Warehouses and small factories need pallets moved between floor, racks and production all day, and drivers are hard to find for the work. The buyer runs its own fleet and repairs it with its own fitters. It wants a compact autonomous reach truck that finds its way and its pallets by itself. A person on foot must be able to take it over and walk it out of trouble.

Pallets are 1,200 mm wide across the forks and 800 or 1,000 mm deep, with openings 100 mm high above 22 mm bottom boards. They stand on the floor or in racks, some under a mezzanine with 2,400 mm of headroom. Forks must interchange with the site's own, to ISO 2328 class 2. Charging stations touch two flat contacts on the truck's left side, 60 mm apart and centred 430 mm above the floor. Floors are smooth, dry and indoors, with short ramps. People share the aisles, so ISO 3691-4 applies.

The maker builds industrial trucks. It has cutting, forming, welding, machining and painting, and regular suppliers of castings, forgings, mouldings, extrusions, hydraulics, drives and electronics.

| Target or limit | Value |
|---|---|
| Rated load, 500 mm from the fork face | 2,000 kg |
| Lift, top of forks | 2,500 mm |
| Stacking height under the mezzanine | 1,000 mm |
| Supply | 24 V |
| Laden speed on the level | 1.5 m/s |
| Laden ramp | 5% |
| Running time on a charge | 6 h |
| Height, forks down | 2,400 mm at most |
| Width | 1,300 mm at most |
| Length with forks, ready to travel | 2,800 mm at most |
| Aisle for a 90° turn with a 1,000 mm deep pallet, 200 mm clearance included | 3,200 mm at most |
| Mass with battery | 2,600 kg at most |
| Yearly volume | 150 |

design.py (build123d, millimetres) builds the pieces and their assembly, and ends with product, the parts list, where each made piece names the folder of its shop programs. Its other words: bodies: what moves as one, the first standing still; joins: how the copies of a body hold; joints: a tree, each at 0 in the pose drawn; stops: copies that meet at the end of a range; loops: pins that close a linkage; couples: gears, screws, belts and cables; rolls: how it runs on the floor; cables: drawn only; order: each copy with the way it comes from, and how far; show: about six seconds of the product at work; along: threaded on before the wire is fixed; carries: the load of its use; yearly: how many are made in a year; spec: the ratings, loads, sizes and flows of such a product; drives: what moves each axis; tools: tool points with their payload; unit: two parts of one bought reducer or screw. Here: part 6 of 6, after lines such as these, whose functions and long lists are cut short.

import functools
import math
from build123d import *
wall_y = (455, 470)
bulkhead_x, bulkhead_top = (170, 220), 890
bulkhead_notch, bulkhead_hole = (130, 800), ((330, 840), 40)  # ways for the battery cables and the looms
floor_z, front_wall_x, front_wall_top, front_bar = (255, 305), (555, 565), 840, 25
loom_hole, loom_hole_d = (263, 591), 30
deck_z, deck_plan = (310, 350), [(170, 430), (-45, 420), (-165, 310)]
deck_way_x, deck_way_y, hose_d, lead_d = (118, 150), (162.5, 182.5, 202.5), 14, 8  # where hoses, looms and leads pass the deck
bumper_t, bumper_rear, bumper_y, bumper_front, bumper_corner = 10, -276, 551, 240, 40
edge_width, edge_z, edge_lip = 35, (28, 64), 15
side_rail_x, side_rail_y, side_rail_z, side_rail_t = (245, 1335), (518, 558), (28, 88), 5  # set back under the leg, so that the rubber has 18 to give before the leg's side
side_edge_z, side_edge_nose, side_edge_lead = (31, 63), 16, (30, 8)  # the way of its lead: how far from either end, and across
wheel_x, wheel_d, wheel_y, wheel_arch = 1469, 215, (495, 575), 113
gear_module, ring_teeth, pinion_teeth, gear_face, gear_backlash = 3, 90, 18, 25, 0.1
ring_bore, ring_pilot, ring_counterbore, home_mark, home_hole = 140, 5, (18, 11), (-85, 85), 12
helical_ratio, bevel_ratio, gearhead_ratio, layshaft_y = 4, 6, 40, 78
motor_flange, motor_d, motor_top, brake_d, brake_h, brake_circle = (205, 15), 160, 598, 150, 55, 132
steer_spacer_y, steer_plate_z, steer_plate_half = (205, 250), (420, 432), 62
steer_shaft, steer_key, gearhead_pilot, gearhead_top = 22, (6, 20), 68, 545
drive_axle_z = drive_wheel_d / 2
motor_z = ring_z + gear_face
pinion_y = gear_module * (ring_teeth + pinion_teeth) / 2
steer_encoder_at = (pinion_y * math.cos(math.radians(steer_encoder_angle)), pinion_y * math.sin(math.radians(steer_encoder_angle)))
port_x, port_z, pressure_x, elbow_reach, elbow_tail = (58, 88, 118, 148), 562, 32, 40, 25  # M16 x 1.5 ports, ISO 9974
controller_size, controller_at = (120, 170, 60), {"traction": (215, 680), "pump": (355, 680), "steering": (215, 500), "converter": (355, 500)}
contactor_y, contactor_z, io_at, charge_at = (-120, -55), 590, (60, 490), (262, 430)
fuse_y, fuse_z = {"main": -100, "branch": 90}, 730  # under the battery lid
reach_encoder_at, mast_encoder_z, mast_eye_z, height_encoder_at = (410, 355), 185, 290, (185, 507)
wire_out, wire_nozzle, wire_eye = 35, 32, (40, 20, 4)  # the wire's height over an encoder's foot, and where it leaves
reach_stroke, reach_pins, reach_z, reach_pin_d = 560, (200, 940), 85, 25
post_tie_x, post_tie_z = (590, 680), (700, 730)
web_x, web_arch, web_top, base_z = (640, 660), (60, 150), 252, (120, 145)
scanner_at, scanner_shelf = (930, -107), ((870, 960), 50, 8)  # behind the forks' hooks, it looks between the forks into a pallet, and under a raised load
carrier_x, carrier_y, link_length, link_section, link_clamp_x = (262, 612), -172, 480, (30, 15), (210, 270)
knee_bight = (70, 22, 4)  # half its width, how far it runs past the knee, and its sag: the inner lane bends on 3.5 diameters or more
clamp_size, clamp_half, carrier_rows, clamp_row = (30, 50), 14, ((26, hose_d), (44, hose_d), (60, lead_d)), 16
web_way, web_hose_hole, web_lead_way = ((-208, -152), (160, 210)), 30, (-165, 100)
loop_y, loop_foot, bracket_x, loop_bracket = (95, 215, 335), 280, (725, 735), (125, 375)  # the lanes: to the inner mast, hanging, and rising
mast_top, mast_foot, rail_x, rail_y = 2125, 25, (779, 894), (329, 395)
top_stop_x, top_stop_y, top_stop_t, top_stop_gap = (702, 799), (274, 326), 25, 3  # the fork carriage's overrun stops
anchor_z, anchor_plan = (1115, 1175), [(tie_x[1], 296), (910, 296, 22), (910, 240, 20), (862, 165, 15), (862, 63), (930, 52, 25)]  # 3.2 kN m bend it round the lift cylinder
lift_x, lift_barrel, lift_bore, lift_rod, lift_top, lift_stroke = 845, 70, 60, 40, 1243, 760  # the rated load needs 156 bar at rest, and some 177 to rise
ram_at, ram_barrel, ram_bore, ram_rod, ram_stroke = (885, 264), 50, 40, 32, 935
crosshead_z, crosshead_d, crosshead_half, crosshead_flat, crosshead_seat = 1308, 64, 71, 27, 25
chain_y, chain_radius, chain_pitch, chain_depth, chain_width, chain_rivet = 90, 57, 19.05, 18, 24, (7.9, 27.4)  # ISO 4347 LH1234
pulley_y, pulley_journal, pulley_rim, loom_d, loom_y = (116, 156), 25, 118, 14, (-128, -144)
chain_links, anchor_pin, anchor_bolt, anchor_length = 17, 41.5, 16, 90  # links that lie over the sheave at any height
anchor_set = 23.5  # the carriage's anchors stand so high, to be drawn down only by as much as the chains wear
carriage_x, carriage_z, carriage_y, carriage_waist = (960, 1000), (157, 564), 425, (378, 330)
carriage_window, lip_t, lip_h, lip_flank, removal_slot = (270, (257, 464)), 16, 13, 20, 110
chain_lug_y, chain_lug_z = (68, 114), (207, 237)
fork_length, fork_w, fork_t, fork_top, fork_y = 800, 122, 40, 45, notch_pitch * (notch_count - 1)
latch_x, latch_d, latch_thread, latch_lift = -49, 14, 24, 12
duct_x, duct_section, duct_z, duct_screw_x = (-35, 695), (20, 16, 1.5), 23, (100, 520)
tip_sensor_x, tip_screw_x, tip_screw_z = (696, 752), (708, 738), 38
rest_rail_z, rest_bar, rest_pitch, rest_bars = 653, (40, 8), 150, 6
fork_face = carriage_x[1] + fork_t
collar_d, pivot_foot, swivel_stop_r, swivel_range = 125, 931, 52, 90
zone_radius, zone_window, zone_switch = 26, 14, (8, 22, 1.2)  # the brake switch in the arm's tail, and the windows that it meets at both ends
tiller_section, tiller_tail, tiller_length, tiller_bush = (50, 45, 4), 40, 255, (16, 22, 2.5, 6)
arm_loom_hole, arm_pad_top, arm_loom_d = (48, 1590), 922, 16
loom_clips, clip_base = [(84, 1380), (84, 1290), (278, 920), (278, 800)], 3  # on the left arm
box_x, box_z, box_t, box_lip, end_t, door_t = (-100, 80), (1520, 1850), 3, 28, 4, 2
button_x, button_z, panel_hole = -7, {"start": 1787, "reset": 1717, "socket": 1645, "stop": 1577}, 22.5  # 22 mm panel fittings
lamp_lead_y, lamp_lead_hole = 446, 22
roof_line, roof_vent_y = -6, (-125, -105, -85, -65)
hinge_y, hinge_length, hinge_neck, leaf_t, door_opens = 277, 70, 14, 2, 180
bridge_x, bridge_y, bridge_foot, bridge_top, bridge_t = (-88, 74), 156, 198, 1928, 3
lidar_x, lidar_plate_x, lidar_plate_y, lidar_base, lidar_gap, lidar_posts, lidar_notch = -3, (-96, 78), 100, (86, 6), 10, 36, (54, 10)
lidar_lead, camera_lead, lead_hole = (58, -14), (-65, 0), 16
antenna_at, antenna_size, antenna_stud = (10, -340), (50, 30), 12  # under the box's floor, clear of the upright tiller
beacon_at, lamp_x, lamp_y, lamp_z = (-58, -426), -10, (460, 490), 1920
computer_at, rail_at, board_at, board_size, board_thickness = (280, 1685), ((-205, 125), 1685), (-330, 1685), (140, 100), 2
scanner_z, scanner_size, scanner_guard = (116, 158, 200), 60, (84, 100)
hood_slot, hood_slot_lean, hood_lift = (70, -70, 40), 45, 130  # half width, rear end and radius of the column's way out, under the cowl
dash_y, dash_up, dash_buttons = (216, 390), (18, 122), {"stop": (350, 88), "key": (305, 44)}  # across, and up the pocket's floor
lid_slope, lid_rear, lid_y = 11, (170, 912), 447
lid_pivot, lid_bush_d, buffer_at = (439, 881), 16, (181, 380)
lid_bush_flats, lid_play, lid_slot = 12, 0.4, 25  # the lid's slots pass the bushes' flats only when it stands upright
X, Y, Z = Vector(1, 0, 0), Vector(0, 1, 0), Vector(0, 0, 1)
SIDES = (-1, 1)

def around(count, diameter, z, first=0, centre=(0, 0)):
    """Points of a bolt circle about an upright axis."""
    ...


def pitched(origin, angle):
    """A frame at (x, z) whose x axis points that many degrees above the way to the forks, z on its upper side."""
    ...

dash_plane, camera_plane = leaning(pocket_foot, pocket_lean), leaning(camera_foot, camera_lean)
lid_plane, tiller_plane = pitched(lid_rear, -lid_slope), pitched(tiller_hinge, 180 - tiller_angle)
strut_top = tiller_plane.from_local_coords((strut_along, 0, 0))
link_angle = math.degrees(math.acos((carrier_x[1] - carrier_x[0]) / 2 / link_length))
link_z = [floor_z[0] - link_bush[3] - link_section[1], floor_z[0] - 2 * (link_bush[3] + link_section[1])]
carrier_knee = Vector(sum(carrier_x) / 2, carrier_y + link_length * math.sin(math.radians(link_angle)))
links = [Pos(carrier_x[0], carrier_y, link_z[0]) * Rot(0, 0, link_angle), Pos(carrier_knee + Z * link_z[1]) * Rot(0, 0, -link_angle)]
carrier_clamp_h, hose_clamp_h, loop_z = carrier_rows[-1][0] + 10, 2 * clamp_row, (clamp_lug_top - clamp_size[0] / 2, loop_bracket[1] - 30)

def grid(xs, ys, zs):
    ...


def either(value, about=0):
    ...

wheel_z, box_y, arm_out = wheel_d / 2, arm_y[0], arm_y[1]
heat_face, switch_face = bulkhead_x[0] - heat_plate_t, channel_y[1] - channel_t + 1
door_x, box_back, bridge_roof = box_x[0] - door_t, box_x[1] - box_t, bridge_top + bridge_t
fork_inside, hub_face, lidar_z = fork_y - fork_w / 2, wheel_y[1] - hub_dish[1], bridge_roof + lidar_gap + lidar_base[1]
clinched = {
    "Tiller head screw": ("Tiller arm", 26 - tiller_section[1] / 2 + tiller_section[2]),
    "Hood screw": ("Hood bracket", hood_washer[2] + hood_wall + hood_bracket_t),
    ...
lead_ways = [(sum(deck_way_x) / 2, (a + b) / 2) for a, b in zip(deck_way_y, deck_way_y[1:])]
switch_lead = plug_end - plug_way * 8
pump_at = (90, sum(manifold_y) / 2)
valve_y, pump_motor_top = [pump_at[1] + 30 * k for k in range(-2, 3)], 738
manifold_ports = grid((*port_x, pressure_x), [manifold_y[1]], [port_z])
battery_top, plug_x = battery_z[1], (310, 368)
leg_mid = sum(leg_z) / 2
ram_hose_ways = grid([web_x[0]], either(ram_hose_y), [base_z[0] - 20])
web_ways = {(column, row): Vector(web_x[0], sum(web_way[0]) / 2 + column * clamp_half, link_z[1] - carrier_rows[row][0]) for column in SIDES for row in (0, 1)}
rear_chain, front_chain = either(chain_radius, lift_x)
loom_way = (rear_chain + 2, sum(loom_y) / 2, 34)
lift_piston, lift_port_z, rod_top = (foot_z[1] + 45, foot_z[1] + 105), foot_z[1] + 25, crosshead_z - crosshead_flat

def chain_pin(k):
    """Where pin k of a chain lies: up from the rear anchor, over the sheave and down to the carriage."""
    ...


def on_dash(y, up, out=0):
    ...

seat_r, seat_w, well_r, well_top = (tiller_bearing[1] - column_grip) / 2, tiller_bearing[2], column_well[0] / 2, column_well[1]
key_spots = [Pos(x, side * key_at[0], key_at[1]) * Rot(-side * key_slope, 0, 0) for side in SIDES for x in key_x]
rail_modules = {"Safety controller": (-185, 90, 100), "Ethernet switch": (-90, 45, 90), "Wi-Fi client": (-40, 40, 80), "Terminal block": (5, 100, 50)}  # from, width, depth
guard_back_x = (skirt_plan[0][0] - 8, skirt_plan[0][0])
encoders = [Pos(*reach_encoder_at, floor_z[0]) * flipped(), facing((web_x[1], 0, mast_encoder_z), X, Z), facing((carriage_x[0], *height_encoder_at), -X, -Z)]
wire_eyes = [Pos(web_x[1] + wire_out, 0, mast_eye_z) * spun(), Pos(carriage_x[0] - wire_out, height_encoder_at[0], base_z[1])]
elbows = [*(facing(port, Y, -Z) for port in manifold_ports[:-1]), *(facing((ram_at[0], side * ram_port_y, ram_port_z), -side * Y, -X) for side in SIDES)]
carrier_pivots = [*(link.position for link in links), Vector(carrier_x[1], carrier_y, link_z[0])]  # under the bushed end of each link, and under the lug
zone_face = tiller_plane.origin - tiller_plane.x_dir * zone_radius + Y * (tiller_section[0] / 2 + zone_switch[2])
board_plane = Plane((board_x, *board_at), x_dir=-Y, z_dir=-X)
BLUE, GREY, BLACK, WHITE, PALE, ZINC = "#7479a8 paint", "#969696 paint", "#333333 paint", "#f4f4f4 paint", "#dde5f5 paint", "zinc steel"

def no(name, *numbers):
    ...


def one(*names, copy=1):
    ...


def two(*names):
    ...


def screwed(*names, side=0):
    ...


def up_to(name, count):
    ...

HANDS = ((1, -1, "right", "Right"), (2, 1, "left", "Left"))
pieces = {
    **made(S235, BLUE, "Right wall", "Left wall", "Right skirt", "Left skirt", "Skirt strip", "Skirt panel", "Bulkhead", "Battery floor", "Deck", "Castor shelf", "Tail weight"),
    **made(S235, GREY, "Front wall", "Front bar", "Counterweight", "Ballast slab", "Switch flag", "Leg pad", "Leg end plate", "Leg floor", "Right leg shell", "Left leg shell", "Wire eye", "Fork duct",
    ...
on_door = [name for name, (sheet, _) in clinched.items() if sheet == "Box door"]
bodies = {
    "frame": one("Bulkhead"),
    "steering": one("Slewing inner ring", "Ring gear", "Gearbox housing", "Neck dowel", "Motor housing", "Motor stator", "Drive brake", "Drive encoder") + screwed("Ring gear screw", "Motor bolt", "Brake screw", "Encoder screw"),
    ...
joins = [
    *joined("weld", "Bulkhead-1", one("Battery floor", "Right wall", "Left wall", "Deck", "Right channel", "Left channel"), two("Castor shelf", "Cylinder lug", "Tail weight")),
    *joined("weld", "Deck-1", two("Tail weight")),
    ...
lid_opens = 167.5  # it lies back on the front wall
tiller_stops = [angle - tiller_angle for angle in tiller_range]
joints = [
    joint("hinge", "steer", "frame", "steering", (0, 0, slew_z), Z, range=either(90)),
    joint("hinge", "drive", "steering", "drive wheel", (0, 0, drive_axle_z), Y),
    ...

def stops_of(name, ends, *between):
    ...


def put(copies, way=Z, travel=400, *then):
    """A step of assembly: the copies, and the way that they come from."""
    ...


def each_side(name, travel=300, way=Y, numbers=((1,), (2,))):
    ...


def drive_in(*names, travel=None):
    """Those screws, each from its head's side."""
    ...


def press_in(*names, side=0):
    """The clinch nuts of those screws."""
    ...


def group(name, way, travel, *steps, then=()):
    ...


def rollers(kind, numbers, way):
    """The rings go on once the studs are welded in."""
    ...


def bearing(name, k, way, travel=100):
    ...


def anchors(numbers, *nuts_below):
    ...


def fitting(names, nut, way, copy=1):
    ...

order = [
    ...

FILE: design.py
    *group("fork carriage", Z, 2200, put(one("Carriage plate")), put(two("Roller plate", "Chain lug"), -X, 200), rollers("Mast", (3, 4), -Y), rollers("Mast", (5, 6), Y),
           [step for k, side, hand, Hand in HANDS for step in [
               *group(f"{hand} fork", side * Y, 300, put(one(f"{Hand} fork")), put(one("Fork duct", "Tip sensor", copy=k), -side * Y, 60), put(screwed("Duct screw", "Tip sensor screw", side=side), -side * Y, 50)),
               put(one("Latch sleeve", "Latch pin", copy=k), Z, 60)]],
           put(one("Pallet camera"), X, 150), drive_in("Pallet camera screw"), put(no("Draw-wire encoder", 3), -X, 100), drive_in("Height encoder screw", travel=80), put(no("Anchor lock nut", 3, 4), Z, 400), anchors((3, 4), "Anchor nut")),
    put(two("Top stop"), -X, 150), *drive_in("Top stop screw"),
    *group("backrest", Z, 1900, put(one("Backrest hoop")), put(one("Backrest rail"), X, 100), put(up_to("Backrest bar", rest_bars), X, 100), put(two("Backrest side"), X, 100)), *drive_in("Backrest bolt"),
    *group("crosshead", Z, 900, put(one("Crosshead")),
           [step for k, side, hand, _ in HANDS for step in [*group(f"{hand} sheave", side * Y, 100, put(no("Chain sheave", k)), bearing("Sheave", k, side * Y)), put(no("Circlip 35", k), side * Y, 70)]],
           put(one("Loom pulley"), -Y, 60), put(no("End washer", 1), -Y, 40), drive_in("Pulley screw")),
    {"put": two("Leaf chain"), "in_place": "threaded"},
    *group("guard hook", -Y, 200, put(one("Guard hook")), put(two("Guard tab"), -X, 30)), *drive_in("Guard screw", travel=60),
    put(one("Battery case", "Battery manager", "Battery plug") + up_to("Battery cell", 8), Z, 700), *drive_in("Battery screw"),
    *(step for k, side, hand, _ in HANDS for step in group(f"{hand} hood bracket", Z, 150, put(no("Hood bracket", k)), press_in("Hood screw", side=side))), *drive_in("Hood bracket screw"), put(two("Lid buffer"), Z, 100),
    put(one("Cowl tongue"), Z, 300), put(one("Tiller collar"), Z, 100), *drive_in("Collar screw"),
    *group("tiller pivot", Z, 100, put(one("Tiller pivot")), put(one("Swing stop pin"), -Z, 40)), *drive_in("Pivot screw"),
    *group("tiller", tiller_plane.z_dir, 150, put(one("Tiller arm")), press_in("Tiller head screw"), each_side("Tiller bush", 20), put(one("Zone switch"), -Y, 8, -tiller_plane.z_dir * 60), put(one("Gas spring rod", "Gas spring tube"), -tiller_plane.z_dir, 60), put(one("Gas spring pin"), -Y, 60),
           put(one("Tiller head", "Belly button", "Horn button") + two("Butterfly") + up_to("Head key", len(key_spots)), tiller_plane.x_dir, 100), drive_in("Tiller head screw")),
    put(one("Tiller hinge pin", "Tiller stop pin"), -Y, 130), *each_side("Pivot cap", 20),
    *group("hood", Z, hood_lift, put(one("Hood")), put(one("Dash panel"), dash_plane.z_dir, 100), fitting(("Stop button", "Stop mushroom"), 5, dash_plane.z_dir, 2), fitting(("Key switch", "Switch key"), 6, dash_plane.z_dir),
           put(two("Cowl web"), Z, 100), put(one("Cowl"), -X, 400), drive_in("Right cowl screw", "Left cowl screw"), then=[-X * 700]),
    put(two("Hood washer"), Z, 20), *drive_in("Hood screw"),
    *each_side("Lid bush", 30, -Y), *drive_in("Lid pivot screw"), {**put(one("Battery lid"), X, lid_slot + 8, pitched(lid_pivot, 90 - 2 * lid_slope).x_dir * 300), "turn": {"at": [lid_pivot[0], 0, lid_pivot[1]], "axis": list(Y), "angle": 90}},
    *(step for k, side, hand, Hand in HANDS for step in group(f"{hand} arm", side * Y, 150, put(one(f"{Hand} arm")), put(no("Arm pad", k), -side * Y, 60), put(no("Arm rib", k), side * Y, 60))), *drive_in("Arm screw"),
    put(up_to("Loom clip", len(loom_clips)), Y, 40), *drive_in("Loom clip screw"), put(one("Wall grommet"), Y, 30),
    *group("control box", Z, 450, put(one("Box shell")), put(up_to("Board standoff", 4), X, 20), press_in(*(name for name, (sheet, _) in clinched.items() if sheet == "Box shell")),
           [step for _, side, hand, Hand in HANDS for step in group(f"{hand} box end", side * Y, 60, put(one(f"{Hand} box end")), press_in("Box screw", "Door side screw", side=side))],
           put(two("Roof grommet", "Lamp grommet"), Z, 20), fitting(("Wi-Fi antenna",), 7, -Z), put(one("Interface board", "Computer", "Mounting rail"), -X, 200),
           drive_in("Board screw", "Computer screw", "Mounting rail screw"), put(one(*rail_modules), -X, 200)),
    *drive_in("Box screw"), put(one("Arm grommet"), Y, 30),
    *fitting(("Start button", "Start button face"), 1, -Y), *fitting(("Reset button", "Reset button face"), 2, -Y), *fitting(("Service socket",), 3, -Y), *fitting(("Stop button", "Stop mushroom"), 4, -Y),
    *group("door", -X, 100, put(one("Box door")), press_in(*on_door), put(one("Screen case", "Screen gasket", "Screen glass"), -X, 60), drive_in("Screen screw", "Door blanking screw"),
           put(two("Box leaf", "Door leaf"), -X, 60), drive_in("Door leaf screw")),
    put(one("Door filler"), -X, 30), *drive_in("Box leaf screw", "Filler screw", "Door corner screw", "Door side screw"),
    *group("lidar bridge", Z, 150, put(one("Lidar bridge")), press_in("Lidar plate screw", "Lidar base screw"), put(one("Bridge lip"), -X, 30), put(two("Camera cheek"), -X, 100), put(one("Camera plate"), camera_plane.z_dir, 40), put(one("Camera"), -camera_plane.y_dir, 120), drive_in("Camera screw"),
           put(one("Lidar plate"), Z, 40), drive_in("Lidar plate screw"), put(one("Bridge grommet"), Z, 20), put(up_to("Lidar spacer", 4), Z, 40), group("lidar", Z, 40, put(one("Lidar base")), put(one("Lidar"), Z, 40), drive_in("Lidar screw")), drive_in("Lidar base screw")),
    *drive_in("Bridge screw"), put(one("Beacon base", "Beacon lens"), Z, 100), *drive_in("Beacon screw"),
    put(two("Lamp bracket"), Z, 100), *drive_in("Lamp bracket screw"), *(put(one("Lamp case", "Lamp lens", copy=k), side * Y, 60) for k, side, _, _ in HANDS), *drive_in("Lamp screw"),
    *group("skirt panel", -X, 150, put(one("Skirt panel")), put(one("Scanner guard"), -X, 60), put(one("Scanner body", "Scanner optics"), Z, 120), drive_in("Scanner screw")), *drive_in("Skirt screw"),
    *group("bumper", -Z, 100, put(one("Bumper plate")), put(one("Rear safety edge"), -X, 600)), *drive_in("Bumper screw"),
    put([copy.replace("Side rail screw", "Rail sleeve") for copy in screwed("Side rail screw")], -Z, 30), put(two("Side rail"), -Z, 100), *drive_in("Side rail screw"), *each_side("Side safety edge", 60),
]


def cable(d, finish, *way):
    """A cable along corners, each rounded; a body's name puts the corners after it on that body."""
    body, corners, through = "frame", [], []
    for item in way:
        if isinstance(item, str):
            body = item
        else:
            corners.append((body, Vector(item)))
    for k, (body, here) in enumerate(corners):
        legs = [corners[j][1] - here for j in (k - 1, k + 1) if 0 <= j < len(corners)]
        heads = [leg.normalized() * sign for leg, sign in zip(legs, (-1, 1) if k else (1,))]
        room = [leg.length * (0.9 if j in (0, len(corners) - 1) else 0.48) for leg, j in zip(legs, (k - 1, k + 1))]
        ease = min(max(4, 3.5 * d * math.tan(math.radians(heads[0].get_angle(heads[-1])) / 2)), *room) if len(legs) == 2 else 0
        through += [[body, list(here + head * (ease * sign)), list(head)] for head, sign in zip(heads, (-1, 1))]
    return {"d": d, "finish": finish, "through": through}


def stud(name, k, dz=0):
    """A controller's power terminal: 1 plus, 2 minus, 3 to 5 the motor."""
    y, z = controller_at[name]
    return (heat_face - controller_size[2] + 9, y + 22 * (k - 3), z + 40 + dz)


def socket(name, dy=0, out=0):
    y, z = controller_at[name]
    return (heat_face - controller_size[2] - out, y + dy, z - 39)


def io_top(k, up=0):
    return (bulkhead_x[0] - 22, io_at[0] + 12 * k, io_at[1] + 38 + up)


def from_below(d, k, *way):
    """A sensor's lead that comes up through the deck's left grommet, three to a way, to the input module."""
    x, y, _ = around(3, 7.2, 0, 0, (deck_way_x[1], deck_way_y[k // 3]))[k % 3]
    low, end = deck_z[1] + 22, io_at[0] + 44 - 10 * k
    return cable(d, SIGNAL, *way, (x, y, 228 - 8 * k), (x, y, low), (x - 14, y - 14, low + 12), (x - 14, end, low + 40), (x, end, io_at[1] - 38))


def on_board(name, out=4):
    return board_plane.from_local_coords((*board_sockets[name], out))


def on_module(name, share, up):
    """A terminal in the top (up > 0) or the underside of a module on the rail, and a point that far from it."""
    start, wide, deep = rail_modules[name]
    face = Vector(box_back - deep + 8, start + wide * share, rail_at[1] + math.copysign(deep / 2, up))
    return [face + Z * up, face]


def io_side(z, x=bulkhead_x[0] - 22):
    """A socket in the input and output module's right face."""
    return (x, io_at[0] - 55, io_at[1] + z)


def from_valves(k, y):
    """From an elbow of the valve block down to a way of the deck's right grommet."""
    tail = elbows[k] * Pos(elbow_tail, 0, elbow_reach)
    return [tail.position, tail.position - Z * 20, (deck_way_x[k == 3], -y, deck_z[1] + 50)]


def carried(x, y, column, row):
    """Down from a way of the deck's right grommet and through the four clamps of the carrier, with a bight at its knee that lets it straighten."""
    depth, lane = carrier_rows[row][0], column * clamp_half
    at = lambda k, along: (links[k] * Pos(along, lane, -depth)).position
    half, beyond, sag = knee_bight
    bight = lambda k: Vector(carrier_knee.X + (2 * k - 1) * (half + lane), carrier_knee.Y + beyond + lane, link_z[k] - depth - sag)
    turn, past = lane * math.tan(math.radians(link_angle / 2)), clamp_size[0]
    return [(x, -y, link_z[0] - depth), at(0, turn), "rear link", at(0, link_clamp_x[1] + past), bight(0), "front link", bight(1), at(1, link_clamp_x[0] - past), at(1, link_clamp_x[1] + past)]


def through_web(column, row):
    way = web_ways[column, row]
    return ["reach carriage", (carrier_x[1] - 46 + column * clamp_half, way.Y, way.Z), (web_x[1] + 50 + 4 * column, way.Y, way.Z)]


def hanging(side, k):
    """Up beside a post, down through the clamp on the post tie, and in a free loop up through the clamp on the inner mast."""
    moving, fixed, rising = (side * (y + way * k * clamp_half) for y, way in zip(loop_y, (1, -1, 1)))
    behind, before, top, foot = post_tie_x[1] + clamp_row, bracket_x[0] - clamp_row, loop_z[0] + 80 + k * clamp_half, loop_foot - 40 + k * clamp_half
    return [(behind + 8 + 8 * k, rising, 185 - 12 * k), (behind, rising, top), (behind, fixed, top), (behind, fixed, foot), "inner mast", (before, moving, foot), (before, moving, loop_z[1] + 80)]


def mast_loom(y, column):
    """Over the carrier for the reach, in a hanging loop for the mast, and up to the pulley."""
    way_y, start = deck_way_y[column < 0], io_side(-20 - 9 * column, deck_way_x[1])
    return [start, (deck_way_x[1], -way_y, start[2]), *carried(deck_way_x[1], way_y, column, 0), *through_web(column, 0), *hanging(-1, column), (loom_way[0], y, 700), (loom_way[0], y, anchor_z[1] + 20)]


def over_pulley(d, finish, y, before, after):
    run = cable(d, finish, *before)
    top = [["crosshead", [lift_x + chain_radius * x, y, crosshead_z + chain_radius * z], [z, 0, -x]] for x, z in ((-1, 0), (-0.7071, 0.7071), (0, 1), (0.7071, 0.7071), (1, 0))]
    return {**run, "through": run["through"] + top + cable(d, finish, *after)["through"]}


PLUS, MINUS, MOTOR, SIGNAL, HOSE = "red rubber", "black rubber", "orange rubber", "dark grey rubber", "black rubber"
plug_z, terminal_x, loom_out = battery_top + 28, -90, arm_out + clip_base + arm_loom_d / 2
fuse_x, contactor_x = bulkhead_x[1] + 37, bulkhead_x[0] - 75  # their studs
pallet_camera, ram_tee = Vector(sum(carriage_x) / 2, 0, carriage_window[1][0] + 24), Vector(556, -180, 127)
edge_leads = grid([side_rail_x[0] + side_edge_lead[0]], either(side_rail_y[1]), [sum(side_edge_z) / 2])
ram_feeds = [[(560, *way[1:]), (700, *way[1:]), tail.position - X * 70, tail.position] for way, elbow in zip(ram_hose_ways, elbows[4:]) for tail in [elbow * Pos(elbow_tail, 0, elbow_reach)]]
client_from, client_wide, client_deep = rail_modules["Wi-Fi client"]
antenna_socket = Vector(box_back - 7.5 - client_deep, client_from + client_wide / 2, rail_at[1] - 25)
board_sockets = {"supply": (-48, -40), "bus": (-20, -40), "start": (14, -40), "reset": (44, -40), "left lamp": (-30, 40), "beacon": (5, 40), "right lamp": (40, 40)}

# Supply rails
#   Battery, 24 V 210 Ah, whose plug is the isolator; 300 A fuse, 50 mm2: through two contactors in series to the traction controller (130 A, 450 peak) and the pump controller (220 A).
#   Steering, 24 V, 80 A fuse, 16 mm2: the servo driver (40 A).
#   Charging, 24 V 120 A: from the wall's contacts to the battery's plug, behind the charge relay of its BMS.
#   Logic, 24 V 12 A, 20 A fuse, 6 mm2: the converter (studs 1 and 2 in, 4 and 5 out), whose remote input the key works; the arm's loom takes it, with CAN, Ethernet and the stop circuit, to the box.
#   The logic's 0 V is bonded to battery minus at one point, by a 6 mm2 strap from the converter's stud 5 to its stud 2; the valves' current returns by it.
#   5 V 50 mA: the interface board's regulator.
# Loads
#   Traction motor and the first output of its encoder: traction controller. Steering servo and its encoder: steering driver. Pump motor: pump controller.
#   The five valves (reach out, reach in, lowering, and a seat valve for each lift stage): their plus from the body IO module, their returns through the pump controller.
#   Safe outputs of the body IO module, each on a lead of its own: both contactors' coils, with their mirror contacts read back; the brake; the valves' plus; the steering driver's torque off.
#   Its inputs: the drive encoder's second output, the steering encoder, home, reach and zone switches, three draw-wire encoders, pressure sensor, both safety scanners, each safety edge by itself, tiller head, angle sensor and dash stop button.
#   Pallet camera, fork-tip sensors and the fork height's encoder: mast looms. Lidar, camera and Wi-Fi client: Ethernet switch. Antenna: Wi-Fi client, by its coaxial lead. Screen: computer. Beacon, lamps, start button and the reset button's lamp: interface board.
# Stop circuit
#   The safety controller reads the box's stop and reset buttons itself, and works the body IO module over CANopen Safety in the arm's loom; without that signal the outputs fall off.
#   A stop button, an edge, the scanner that looks the way of travel or, in hand mode, the zone switch drops all five outputs.
#   The two safety encoders give it speed, direction and steering angle, from which it arms the scanner and sizes its field; over the allowed speed it drops the outputs too.
#   The truck only creeps while the reach switch doesn't read its target, or while the wheel is steered past 30 degrees and the flanks swing out.
#   The pressure sensor stops lifting above 190 bar, and lowering when the forks are set down and the chains go slack.
cables = [
    cable(13, PLUS, (plug_x[0], -84, plug_z), (282, -84, plug_z), (282, -190, plug_z - 20), (fuse_x, -190, fuse_z - 22), (fuse_x, fuse_y["main"] - 5, fuse_z - 22)),
    cable(13, PLUS, (fuse_x, fuse_y["main"], fuse_z + 27), (fuse_x, fuse_y["main"], 835), (145, -110, 835), (140, contactor_y[0], 735), (contactor_x, contactor_y[0], 680), (contactor_x, contactor_y[0], contactor_z + 27)),
    cable(13, PLUS, (contactor_x, contactor_y[0] + 5, contactor_z - 22), (contactor_x, contactor_y[1] - 5, contactor_z - 22)),
    cable(8, PLUS, (fuse_x, fuse_y["main"] + 5, fuse_z + 22), (fuse_x, fuse_y["branch"] - 5, fuse_z + 22)),
    *(cable(d, PLUS, (fuse_x, fuse_y["branch"] + 5 * k, fuse_z - 22), (fuse_x, y, fuse_z - 22), (275, y, 822), (150, fuse_y["branch"] + 12 * k, 822), (150, 116 + 5 * k, 590 + 6 * k), (111, 135, 590 + 6 * k), (111, stud(name, 1)[1], 590 + 6 * k), stud(name, 1))
      for d, name, k in ((8, "steering", 1), (6, "converter", -1)) for y in [fuse_y["branch"] + 34 * k]),
    cable(13, PLUS, (contactor_x, contactor_y[1] + 5, contactor_z + 22), (contactor_x + 5, 0, contactor_z + 22), (111, 50, 660), (111, 100, stud("traction", 1)[2]), stud("traction", 1)),
    cable(13, MINUS, (plug_x[0], -58, plug_z), (111, -58, plug_z), (111, stud("traction", 2)[1], plug_z), stud("traction", 2)),
    *(cable(13, finish, stud("traction", k), (70 + 14 * k, stud("traction", k)[1], 775), (70 + 14 * k, stud("pump", k)[1], 775), stud("pump", k)) for k, finish in ((1, PLUS), (2, MINUS))),
    cable(8, MINUS, stud("traction", 2), (84, stud("traction", 2)[1] - 25, 680), (84, stud("steering", 2)[1] - 25, 580), stud("steering", 2)),
    cable(6, MINUS, stud("steering", 2), stud("steering", 2, 36), stud("converter", 2, 36), stud("converter", 2)),
    cable(6, MINUS, stud("converter", 5), stud("converter", 5, 26), stud("converter", 2, 26), stud("converter", 2)),
    *(cable(6, finish, stud("converter", k), (x, stud("converter", k)[1], z), (x, 150, z), (140, 126, z), (145, io_at[0] + 55, z)) for k, finish, x, z in ((4, PLUS, 82, 509), (5, MINUS, 80, 500))),
    *(cable(10, finish, (charge_at[0] + dx, wall_y[1], charge_at[1]), (charge_at[0] + dx, 345, charge_at[1]), (charge_at[0] + dx, 345, plug_z), (sum(plug_x) / 2 + 2 * dx, 100, plug_z), (sum(plug_x) / 2 + 2 * dx, -25, plug_z)) for dx, finish in ((-6, PLUS), (6, MINUS))),
    *(cable(11, MOTOR, stud("traction", k), (terminal_x + 20, stud("traction", k)[1], 690), (terminal_x, 14 * k + 20, 690), "steering", (terminal_x, 14 * (k - 4), 660), (terminal_x, 14 * (k - 4), motor_top - 10)) for k in (3, 4, 5)),
    cable(5, SIGNAL, socket("traction", -8), socket("traction", -8, 40), (62, 140, 698), (-45, 120, 698), "steering", (0, 75, 666), (0, 28, 661)),
    cable(5, SIGNAL, io_top(2), io_top(2, 148), (50, 108, 680), (-48, 56, 678), "steering", (-50, 10, 664), (-27, 6, 661)),
    cable(5, SIGNAL, (steer_encoder_at[0], steer_encoder_at[1] + 43, steer_plate_z[1] + 31), (steer_encoder_at[0], 225, steer_plate_z[1] + 31), (75, 225, 455), (80, 108, 455), (128, 108, 458)),
    cable(5, SIGNAL, io_top(1), io_top(1, 130), (50, 90, 684), (-40, 62, 684), "steering", (-90, 43, 645), (-67, 32, 638)),
    *(cable(5, SIGNAL, io_side(z, x), (x, y, io_at[1] + z), (x, y, contactor_z - 38)) for y, z, x in zip(contactor_y, (18, 28), (158, 146))),
    cable(5, SIGNAL, socket("steering", -8), socket("steering", -8, 30), (80, 85, 478), (128, 85, 478)),
    cable(6, SIGNAL, io_side(8, 136), (125, -110, 498), (10, -150, 505), (-85, -175, 530), (-85, valve_y[-1], 558), (-48, valve_y[-1], 558)),
    cable(5, SIGNAL, Vector(manifold_ports[-1]) + Y * 54, Vector(manifold_ports[-1]) + Y * 80, (115, -100, 515), io_side(25, 134)),
    cable(12, MOTOR, stud("steering", 4), (-90, stud("steering", 4)[1], 560), (-100, pinion_y, gearhead_top + 84), (-52, pinion_y, gearhead_top + 84)),
    *(cable(13, finish, stud("pump", k), (x, stud("pump", k)[1], 792), (x, -160, 792), (pump_at[0] + dx, -180, pump_motor_top - 35), (pump_at[0] + dx, pump_at[1] + 76, pump_motor_top - 35)) for k, x, dx, finish in ((3, 100, -18, MOTOR), (4, 116, 18, MINUS))),
    cable(8, SIGNAL, socket("pump"), socket("pump", 0, 60), (-125, 290, 500), (-125, -170, 500), (-100, valve_y[-1], 569), (-48, valve_y[-1], 569)),
    *(cable(4, SIGNAL, (-48, a, 565), (-68, a, 565), (-68, b, 565), (-48, b, 565)) for a, b in zip(valve_y, valve_y[1:])),
    *(cable(5, SIGNAL, socket(a, 20), socket(a, 20, 22), socket(b, 26, 22), socket(b, 26)) for a, b in (("pump", "traction"), ("traction", "steering"))),
    cable(5, SIGNAL, socket("steering", -20), socket("steering", -20, 20), (90, 100, 465), (128, 100, 465)),
    cable(4, SIGNAL, (*home_mark, motor_z + 52), (*home_mark, 500), (-20, 108, 500), (60, 95, 515), (128, 95, 515)),
    cable(5, SIGNAL, on_dash(*dash_buttons["stop"], -44), on_dash(*dash_buttons["stop"], -60), (146, 280, 840), io_top(3, 300), io_top(3)),
    cable(5, SIGNAL, on_dash(*dash_buttons["key"], -44), on_dash(*dash_buttons["key"], -68), (45, 305, 700), socket("converter", 0, 55), socket("converter")),
    cable(6, SIGNAL, "tiller", tiller_plane.from_local_coords((tiller_length, 13, 12)), tiller_plane.from_local_coords((100, 13, 12)), "tiller swivel", (-10, -13, 1022), (-10, -13, 985), (-2.5, 0, 962), (-2.5, 0, 930),
          "frame", (-2.5, 0, 686), (110, 12, 686), io_top(-4, 90), io_top(-4)),
    cable(4, SIGNAL, "tiller", zone_face - Y * zone_switch[1], zone_face - Y * 40, "tiller swivel", (32, -10, 964), (3.5, 0, 964), (3.5, 0, 930), "frame", (3.5, 0, 698), (110, 22, 698), io_top(-3, 100), io_top(-3)),
    cable(4, SIGNAL, (0, 22, well_top - 32), (0, 22, 770), (4, 12, 745), (4, 12, 692), (110, 30, 692), io_top(-2, 90), io_top(-2)),
    from_below(6, 0, (guard_back_x[0], 0, scanner_z[1] + 12), (-166, 0, scanner_z[1] + 12), (-166, 130, scanner_z[1] + 12), (-120, 200, scanner_z[1] + 12), (100, 200, scanner_z[1] + 12)),
    from_below(5, 1, (212, bumper_y - edge_lip, 45), (212, 250, 45), (148, 164, 60)),
    from_below(5, 2, edge_leads[1], (275, 380, edge_leads[1][2]), (240, 260, 45), (240, 175, 160), (225, 165, 212)),
    from_below(5, 3, switch_lead + Y * 5, switch_lead + Y * 40, (loom_hole[0], -528, leg_mid), (loom_hole[0], -380, leg_mid), (232, -290, 247), (232, 130, 247), (232, 184, 225), (200, 184, 204)),
    from_below(5, 4, edge_leads[0], (275, -400, edge_leads[0][2]), (240, -380, 45), (226, -280, 238), (226, 120, 238), (226, 192, 205), (200, 192, 196)),
    from_below(5, 5, (reach_encoder_at[0] - 24, reach_encoder_at[1], 225), (300, reach_encoder_at[1], 225), (260, 200, 188)),

    *(cable(lead_d, SIGNAL, io_side(-2 - 5 * column, x), (x, -60, 470 - 5 * column), (x, -y, 420 - 5 * column), *carried(x, y, column, 2), *end) for column, (x, y), end in zip(SIDES[::-1], lead_ways, (
        ["reach carriage", (590, web_lead_way[0], web_lead_way[1] + 5), (720, *web_lead_way), (840, scanner_at[1], 107), (scanner_at[0] - scanner_size / 2, scanner_at[1], 112)],
        ["reach carriage", (575, *tuple(web_ways[-1, 1])[1:]), (695, *tuple(web_ways[-1, 1])[1:]), (690, -140, 156), (690, -85, 156), (690, -60, mast_encoder_z), (690, -30, mast_encoder_z)]))),
    *(over_pulley(loom_d, "#969696 rubber", y, mast_loom(y, column), ["fork carriage", (front_chain, y, 420), (front_chain, y, pallet_camera.Z + 10), (x, -110, pallet_camera.Z), (x, -scanner_size / 2, pallet_camera.Z)])
      for y, column, x in zip(loom_y, SIDES, (971, 988))),
    cable(5, SIGNAL, "fork carriage", pallet_camera + Y * scanner_size / 2, pallet_camera + Y * 110, (945, 125, 330), (945, 125, height_encoder_at[1]), (945, height_encoder_at[0] - 30, height_encoder_at[1])),
    *(cable(4, SIGNAL, "fork carriage", pallet_camera + Vector(-18, side * 18, 0), pallet_camera + Vector(-35, side * 18, 0), (945, side * duct_y, pallet_camera.Z), (945, side * duct_y, duct_z + 4.3), (fork_face + tip_sensor_x[0], side * duct_y, duct_z + 4.3))
      for side in SIDES for duct_y in [fork_inside - duct_section[0] / 2]),
    cable(arm_loom_d, SIGNAL, *on_module("Terminal block", 0.8, -70)[::-1], (arm_loom_hole[0], 420, arm_loom_hole[1]), (arm_loom_hole[0], 570, arm_loom_hole[1]), *((x, loom_out, z) for (x, _), z in zip(loom_clips, (1440, 1235, 992, 730))),
          (loom_hole[0], 555, loom_hole[1]), (loom_hole[0], 400, loom_hole[1]), (275, bulkhead_hole[0][0] + 50, 760), (275, *bulkhead_hole[0]), (135, *bulkhead_hole[0]), (135, 90, 760), io_top(0, 120), io_top(0)),
    cable(6, SIGNAL, *on_module("Terminal block", 0.9, 45)[::-1], (40, 150, 1740), (40, computer_at[0] - 112, 1740)),
    *(cable(5, SIGNAL, *on_module("Terminal block", 0.1 * k, -30 - 8 * k)[::-1], *on_module(name, 0.7, -12 - 8 * k)) for k, name in enumerate(("Wi-Fi client", "Ethernet switch", "Safety controller"), 1)),
    *(cable(5, SIGNAL, *on_module("Ethernet switch", 0.2 * k, 30)[::-1], *end) for k, end in ((1, on_module("Safety controller", 0.8, 25)), (4, on_module("Wi-Fi client", 0.5, 35)), (4.6, [(0, 130, 1790), (40, 200, 1790), (40, 200, 1760)]))),
    cable(4, SIGNAL, (*antenna_at, box_z[0] + antenna_stud), (*antenna_at, 1560), (antenna_at[0], antenna_socket.Y, 1560), antenna_socket - (35, 0, 60), antenna_socket - X * 35, antenna_socket),
    cable(6, SIGNAL, (lidar_x + 42, lidar_lead[1], lidar_z + 14), (*lidar_lead, lidar_z + 14), (*lidar_lead, 1810), *on_module("Ethernet switch", 0.6, 50)),
    cable(5, SIGNAL, camera_plane.from_local_coords((0, 70, -bridge_t - 25)), (-120, 0, 1875), (*camera_lead, 1875), (*camera_lead, 1810), *on_module("Ethernet switch", 0.4, 45)),
    cable(7, SIGNAL, "box door", (door_x + 36, -60, 1640), (-45, -60, 1640), "frame", (-35, -280, 1585), (-35, -280, 1545), (-35, 220, 1545), (35, 250, 1565), (35, 250, computer_at[1] - 75)),
    cable(5, SIGNAL, *on_module("Terminal block", 0.5, -70)[::-1], on_board("supply", 40) - Z * 55, on_board("supply", 40), on_board("supply")),
    cable(5, SIGNAL, (50, 300, computer_at[1] - 75), (50, 300, 1555), on_board("bus", 30) - Z * 90, on_board("bus", 30), on_board("bus")),
    *(cable(4, SIGNAL, (button_x, 46 - box_y, button_z[name]), (button_x, -420, button_z[name]), on_board(name, 40), on_board(name)) for name in ("start", "reset")),
    cable(5, SIGNAL, (button_x, 46 - box_y, button_z["stop"]), (button_x, -400, button_z["stop"]), *on_module("Safety controller", 0.2, -58)),
    cable(4, SIGNAL, (button_x - 5, 46 - box_y, button_z["reset"]), (button_x - 5, -425, button_z["reset"]), (-20, -260, 1770), *on_module("Safety controller", 0.2, 35)),
    cable(5, SIGNAL, (button_x, 46 - box_y, button_z["socket"]), (button_x, -420, button_z["socket"]), (-20, -250, 1605), *on_module("Ethernet switch", 0.2, -35)),
    cable(4, SIGNAL, (*beacon_at, box_z[1]), (*beacon_at, 1800), on_board("beacon", 40), on_board("beacon")),
    *(cable(4, SIGNAL, (lamp_x - side * 26, side * lamp_y[1], lamp_z), (lamp_x - side * 26, side * 462, lamp_z), (roof_line, side * lamp_lead_y, 1875), (roof_line, side * lamp_lead_y, 1825), (20, on_board(name).Y, 1820), on_board(name, 40), on_board(name))
      for side, name in zip(SIDES, ("right lamp", "left lamp"))),
    # Hoses, DN8: both sides of the reach cylinder, the lift cylinder, and the rams with a tee between them
    *(cable(hose_d, HOSE, *from_valves(k, deck_way_y[2]), (x, -deck_way_y[2], 260), (x, -deck_way_y[2] - 14, z), (reach_pins[0] + port, -deck_way_y[2] - 14, z - 10), (reach_pins[0] + port, -45, reach_z))
      for k, x, z, port in zip((2, 3), deck_way_x, (95, 125), (110, 60))),
    cable(hose_d, HOSE, *from_valves(0, deck_way_y[0]), *carried(deck_way_x[0], deck_way_y[0], 1, 1), *through_web(1, 1), (712, -50, 224), (712, 50, 224), (712, 130, 190), *hanging(1, 1),
          (lift_x, 150, loop_z[1] + 80), (lift_x, 150, lift_port_z), (lift_x, lift_barrel / 2 + 27, lift_port_z)),
    cable(hose_d, HOSE, *from_valves(1, deck_way_y[1]), *carried(deck_way_x[0], deck_way_y[1], -1, 1), "reach carriage", ram_tee, *ram_feeds[0]),
    cable(hose_d, HOSE, "reach carriage", ram_tee, (600, -130, 132), (600, 130, 132), *ram_feeds[1]),
    # Draw wires, and the two straight runs of each lift chain, which have links like the rest
    *(cable(1.5, "steel", case, (place * Pos(wire_nozzle, 0, wire_out)).position, far, end) for place, case, far, end in zip(encoders, ("frame", "reach carriage", "fork carriage"), ("reach carriage", "inner mast", "reach carriage"),
        ((web_x[0], reach_encoder_at[1], floor_z[0] - wire_out), wire_eyes[0].position, wire_eyes[1].position + Z * wire_eye[2]))),
    *(run for y in either(chain_y) for run in (
        cable(chain_depth, GREY, "inner mast", (rear_chain, y, anchor_z[1] + anchor_pin), "crosshead", (rear_chain, y, chain_pin(1).Y)),
        cable(chain_depth, GREY, "crosshead", (front_chain, y, chain_pin(chain_links + 1).Y), "fork carriage", (front_chain, y, chain_lug_z[1] + anchor_set + anchor_pin)))),
]

product = {
    "name": "Compact autonomous reach truck",
    "yearly": 150,
    "pieces": pieces,
    "bodies": bodies,
    "joins": joins,
    "joints": joints,
    "stops": [
        *stops_of("reach", (0, reach_stroke), "Reach rod", "Reach barrel"),
        *stops_of("mast lift", (0, ram_stroke), "Ram rod", "Ram barrel"),
        *stops_of("free lift", (0, lift_stroke), "Lift rod", "Lift barrel"),
        *stops_of("forks", [2 * lift_stroke + top_stop_gap], "Roller plate", "Top stop"),
        *({"joint": f"{hand} latch", "at": at, "between": one("Latch pin", "Latch sleeve", copy=k)} for k, _, hand, _ in HANDS for at in (0, latch_lift)),
        *stops_of("tiller swing", either(swivel_range), "Swing stop pin", "Tiller collar"),
        *stops_of("tiller", tiller_stops[:1], "Tiller arm", "Tiller pivot"),
        *stops_of("tiller", tiller_stops[1:], "Tiller arm", "Tiller stop pin"),
        *stops_of("box door", [0], "Box door", "Box shell"),
        *stops_of("box door", [door_opens], "Door leaf", "Box leaf"),
        *stops_of("battery lid", [0], "Battery lid", "Lid buffer"),
        *stops_of("battery lid", [lid_opens], "Battery lid", "Front wall")],
    "loops": [{"between": ["gas spring tube", "tiller"], "at": list(strut_top), "axis": list(Y)}, {"between": ["front link", "reach carriage"], "at": list(carrier_pivots[2]), "axis": list(Z)}],
    "couples": [
        {"follows": "layshaft", "drive": "drive", "ratio": -bevel_ratio, "between": one("Gearbox layshaft", "Gearbox output"), "unit": True},
        {"follows": "drive rotor", "drive": "layshaft", "ratio": -helical_ratio, "between": one("Gearbox pinion", "Gearbox layshaft"), "unit": True},
        {"follows": "steering pinion", "drive": "steer", "ratio": -ring_teeth / pinion_teeth, "between": one("Steering pinion", "Ring gear")},
        {"follows": "measuring pinion", "drive": "steer", "ratio": -ring_teeth / pinion_teeth, "between": one("Measuring pinion", "Ring gear")},
        {"follows": "servo rotor", "drive": "steering pinion", "ratio": gearhead_ratio, "between": one("Gearhead input", "Gearhead output"), "unit": True},
        {"follows": "forks", "drive": "free lift", "ratio": 2, "cable": True}],  # by the two leaf chains
    "rolls": {"along": list(X), "driven_by": "drive",
              "wheels": [["drive", "Drive tyre-1"], *([f"{hand} {wheel}", f"{tyre}-{k}"] for k, _, hand, _ in HANDS for wheel, tyre in (("wheel", "Load tyre"), ("castor wheel", "Castor wheel")))]},
    "drives": [
        {"joint": "drive", "by": one("Motor stator", "Motor rotor"), "rated": 160, "peak": 470, "speed": round(math.degrees(1500 / drive_axle_z)), "brake": True},
        {"joint": "steer", "by": one("Servo case", "Servo rotor"), "rated": 400, "peak": 550, "speed": 90},
        # What holds a cylinder at rest is a seat valve, not a brake
        {"joint": "reach", "by": one("Reach barrel", "Reach rod"), "rated": 15000, "peak": 15000, "speed": 80, "brake": True},  # drawing in, at 120 bar
        {"joint": "free lift", "by": one("Lift barrel", "Lift rod"), "rated": 53700, "peak": 56500, "speed": 72.5, "brake": True},  # 190 and 200 bar; the forks rise twice as fast
        {"joint": "mast lift", "by": one("Ram barrel", "Ram rod"), "rated": 30500, "peak": 32100, "speed": 125, "brake": True}],  # both rams together, on their rods' area
    "tools": [{"on": "Right fork-1", "at": [fork_face + 500, 0, fork_top], "payload_kg": 2000}],
    "carries": [{"on": one("Right fork", "Left fork"), "newtons": 19600}],
    "cables": cables,
    "order": order,
    "show": [
        {"move": {"drive": 220, "steer": 0}, "seconds": 1},
        {"move": {"reach": reach_stroke}, "seconds": 1},
        {"move": {"free lift": lift_stroke}, "seconds": 1.1},
        {"move": {"mast lift": ram_stroke}, "seconds": 1},
        {"move": {"mast lift": 0, "reach": 0}, "seconds": 1},
        {"move": {"free lift": 150}, "seconds": 1},
        {"move": {"drive": 0}, "seconds": 0.8},
        {"move": {"steer": 90, "tiller swing": 45}, "seconds": 0.8}],
    "spec": {"grams": 2200000, "volts": 24, "run_hours": 6, "size": [None, 2 * wheel_y[1], mast_top]},
}
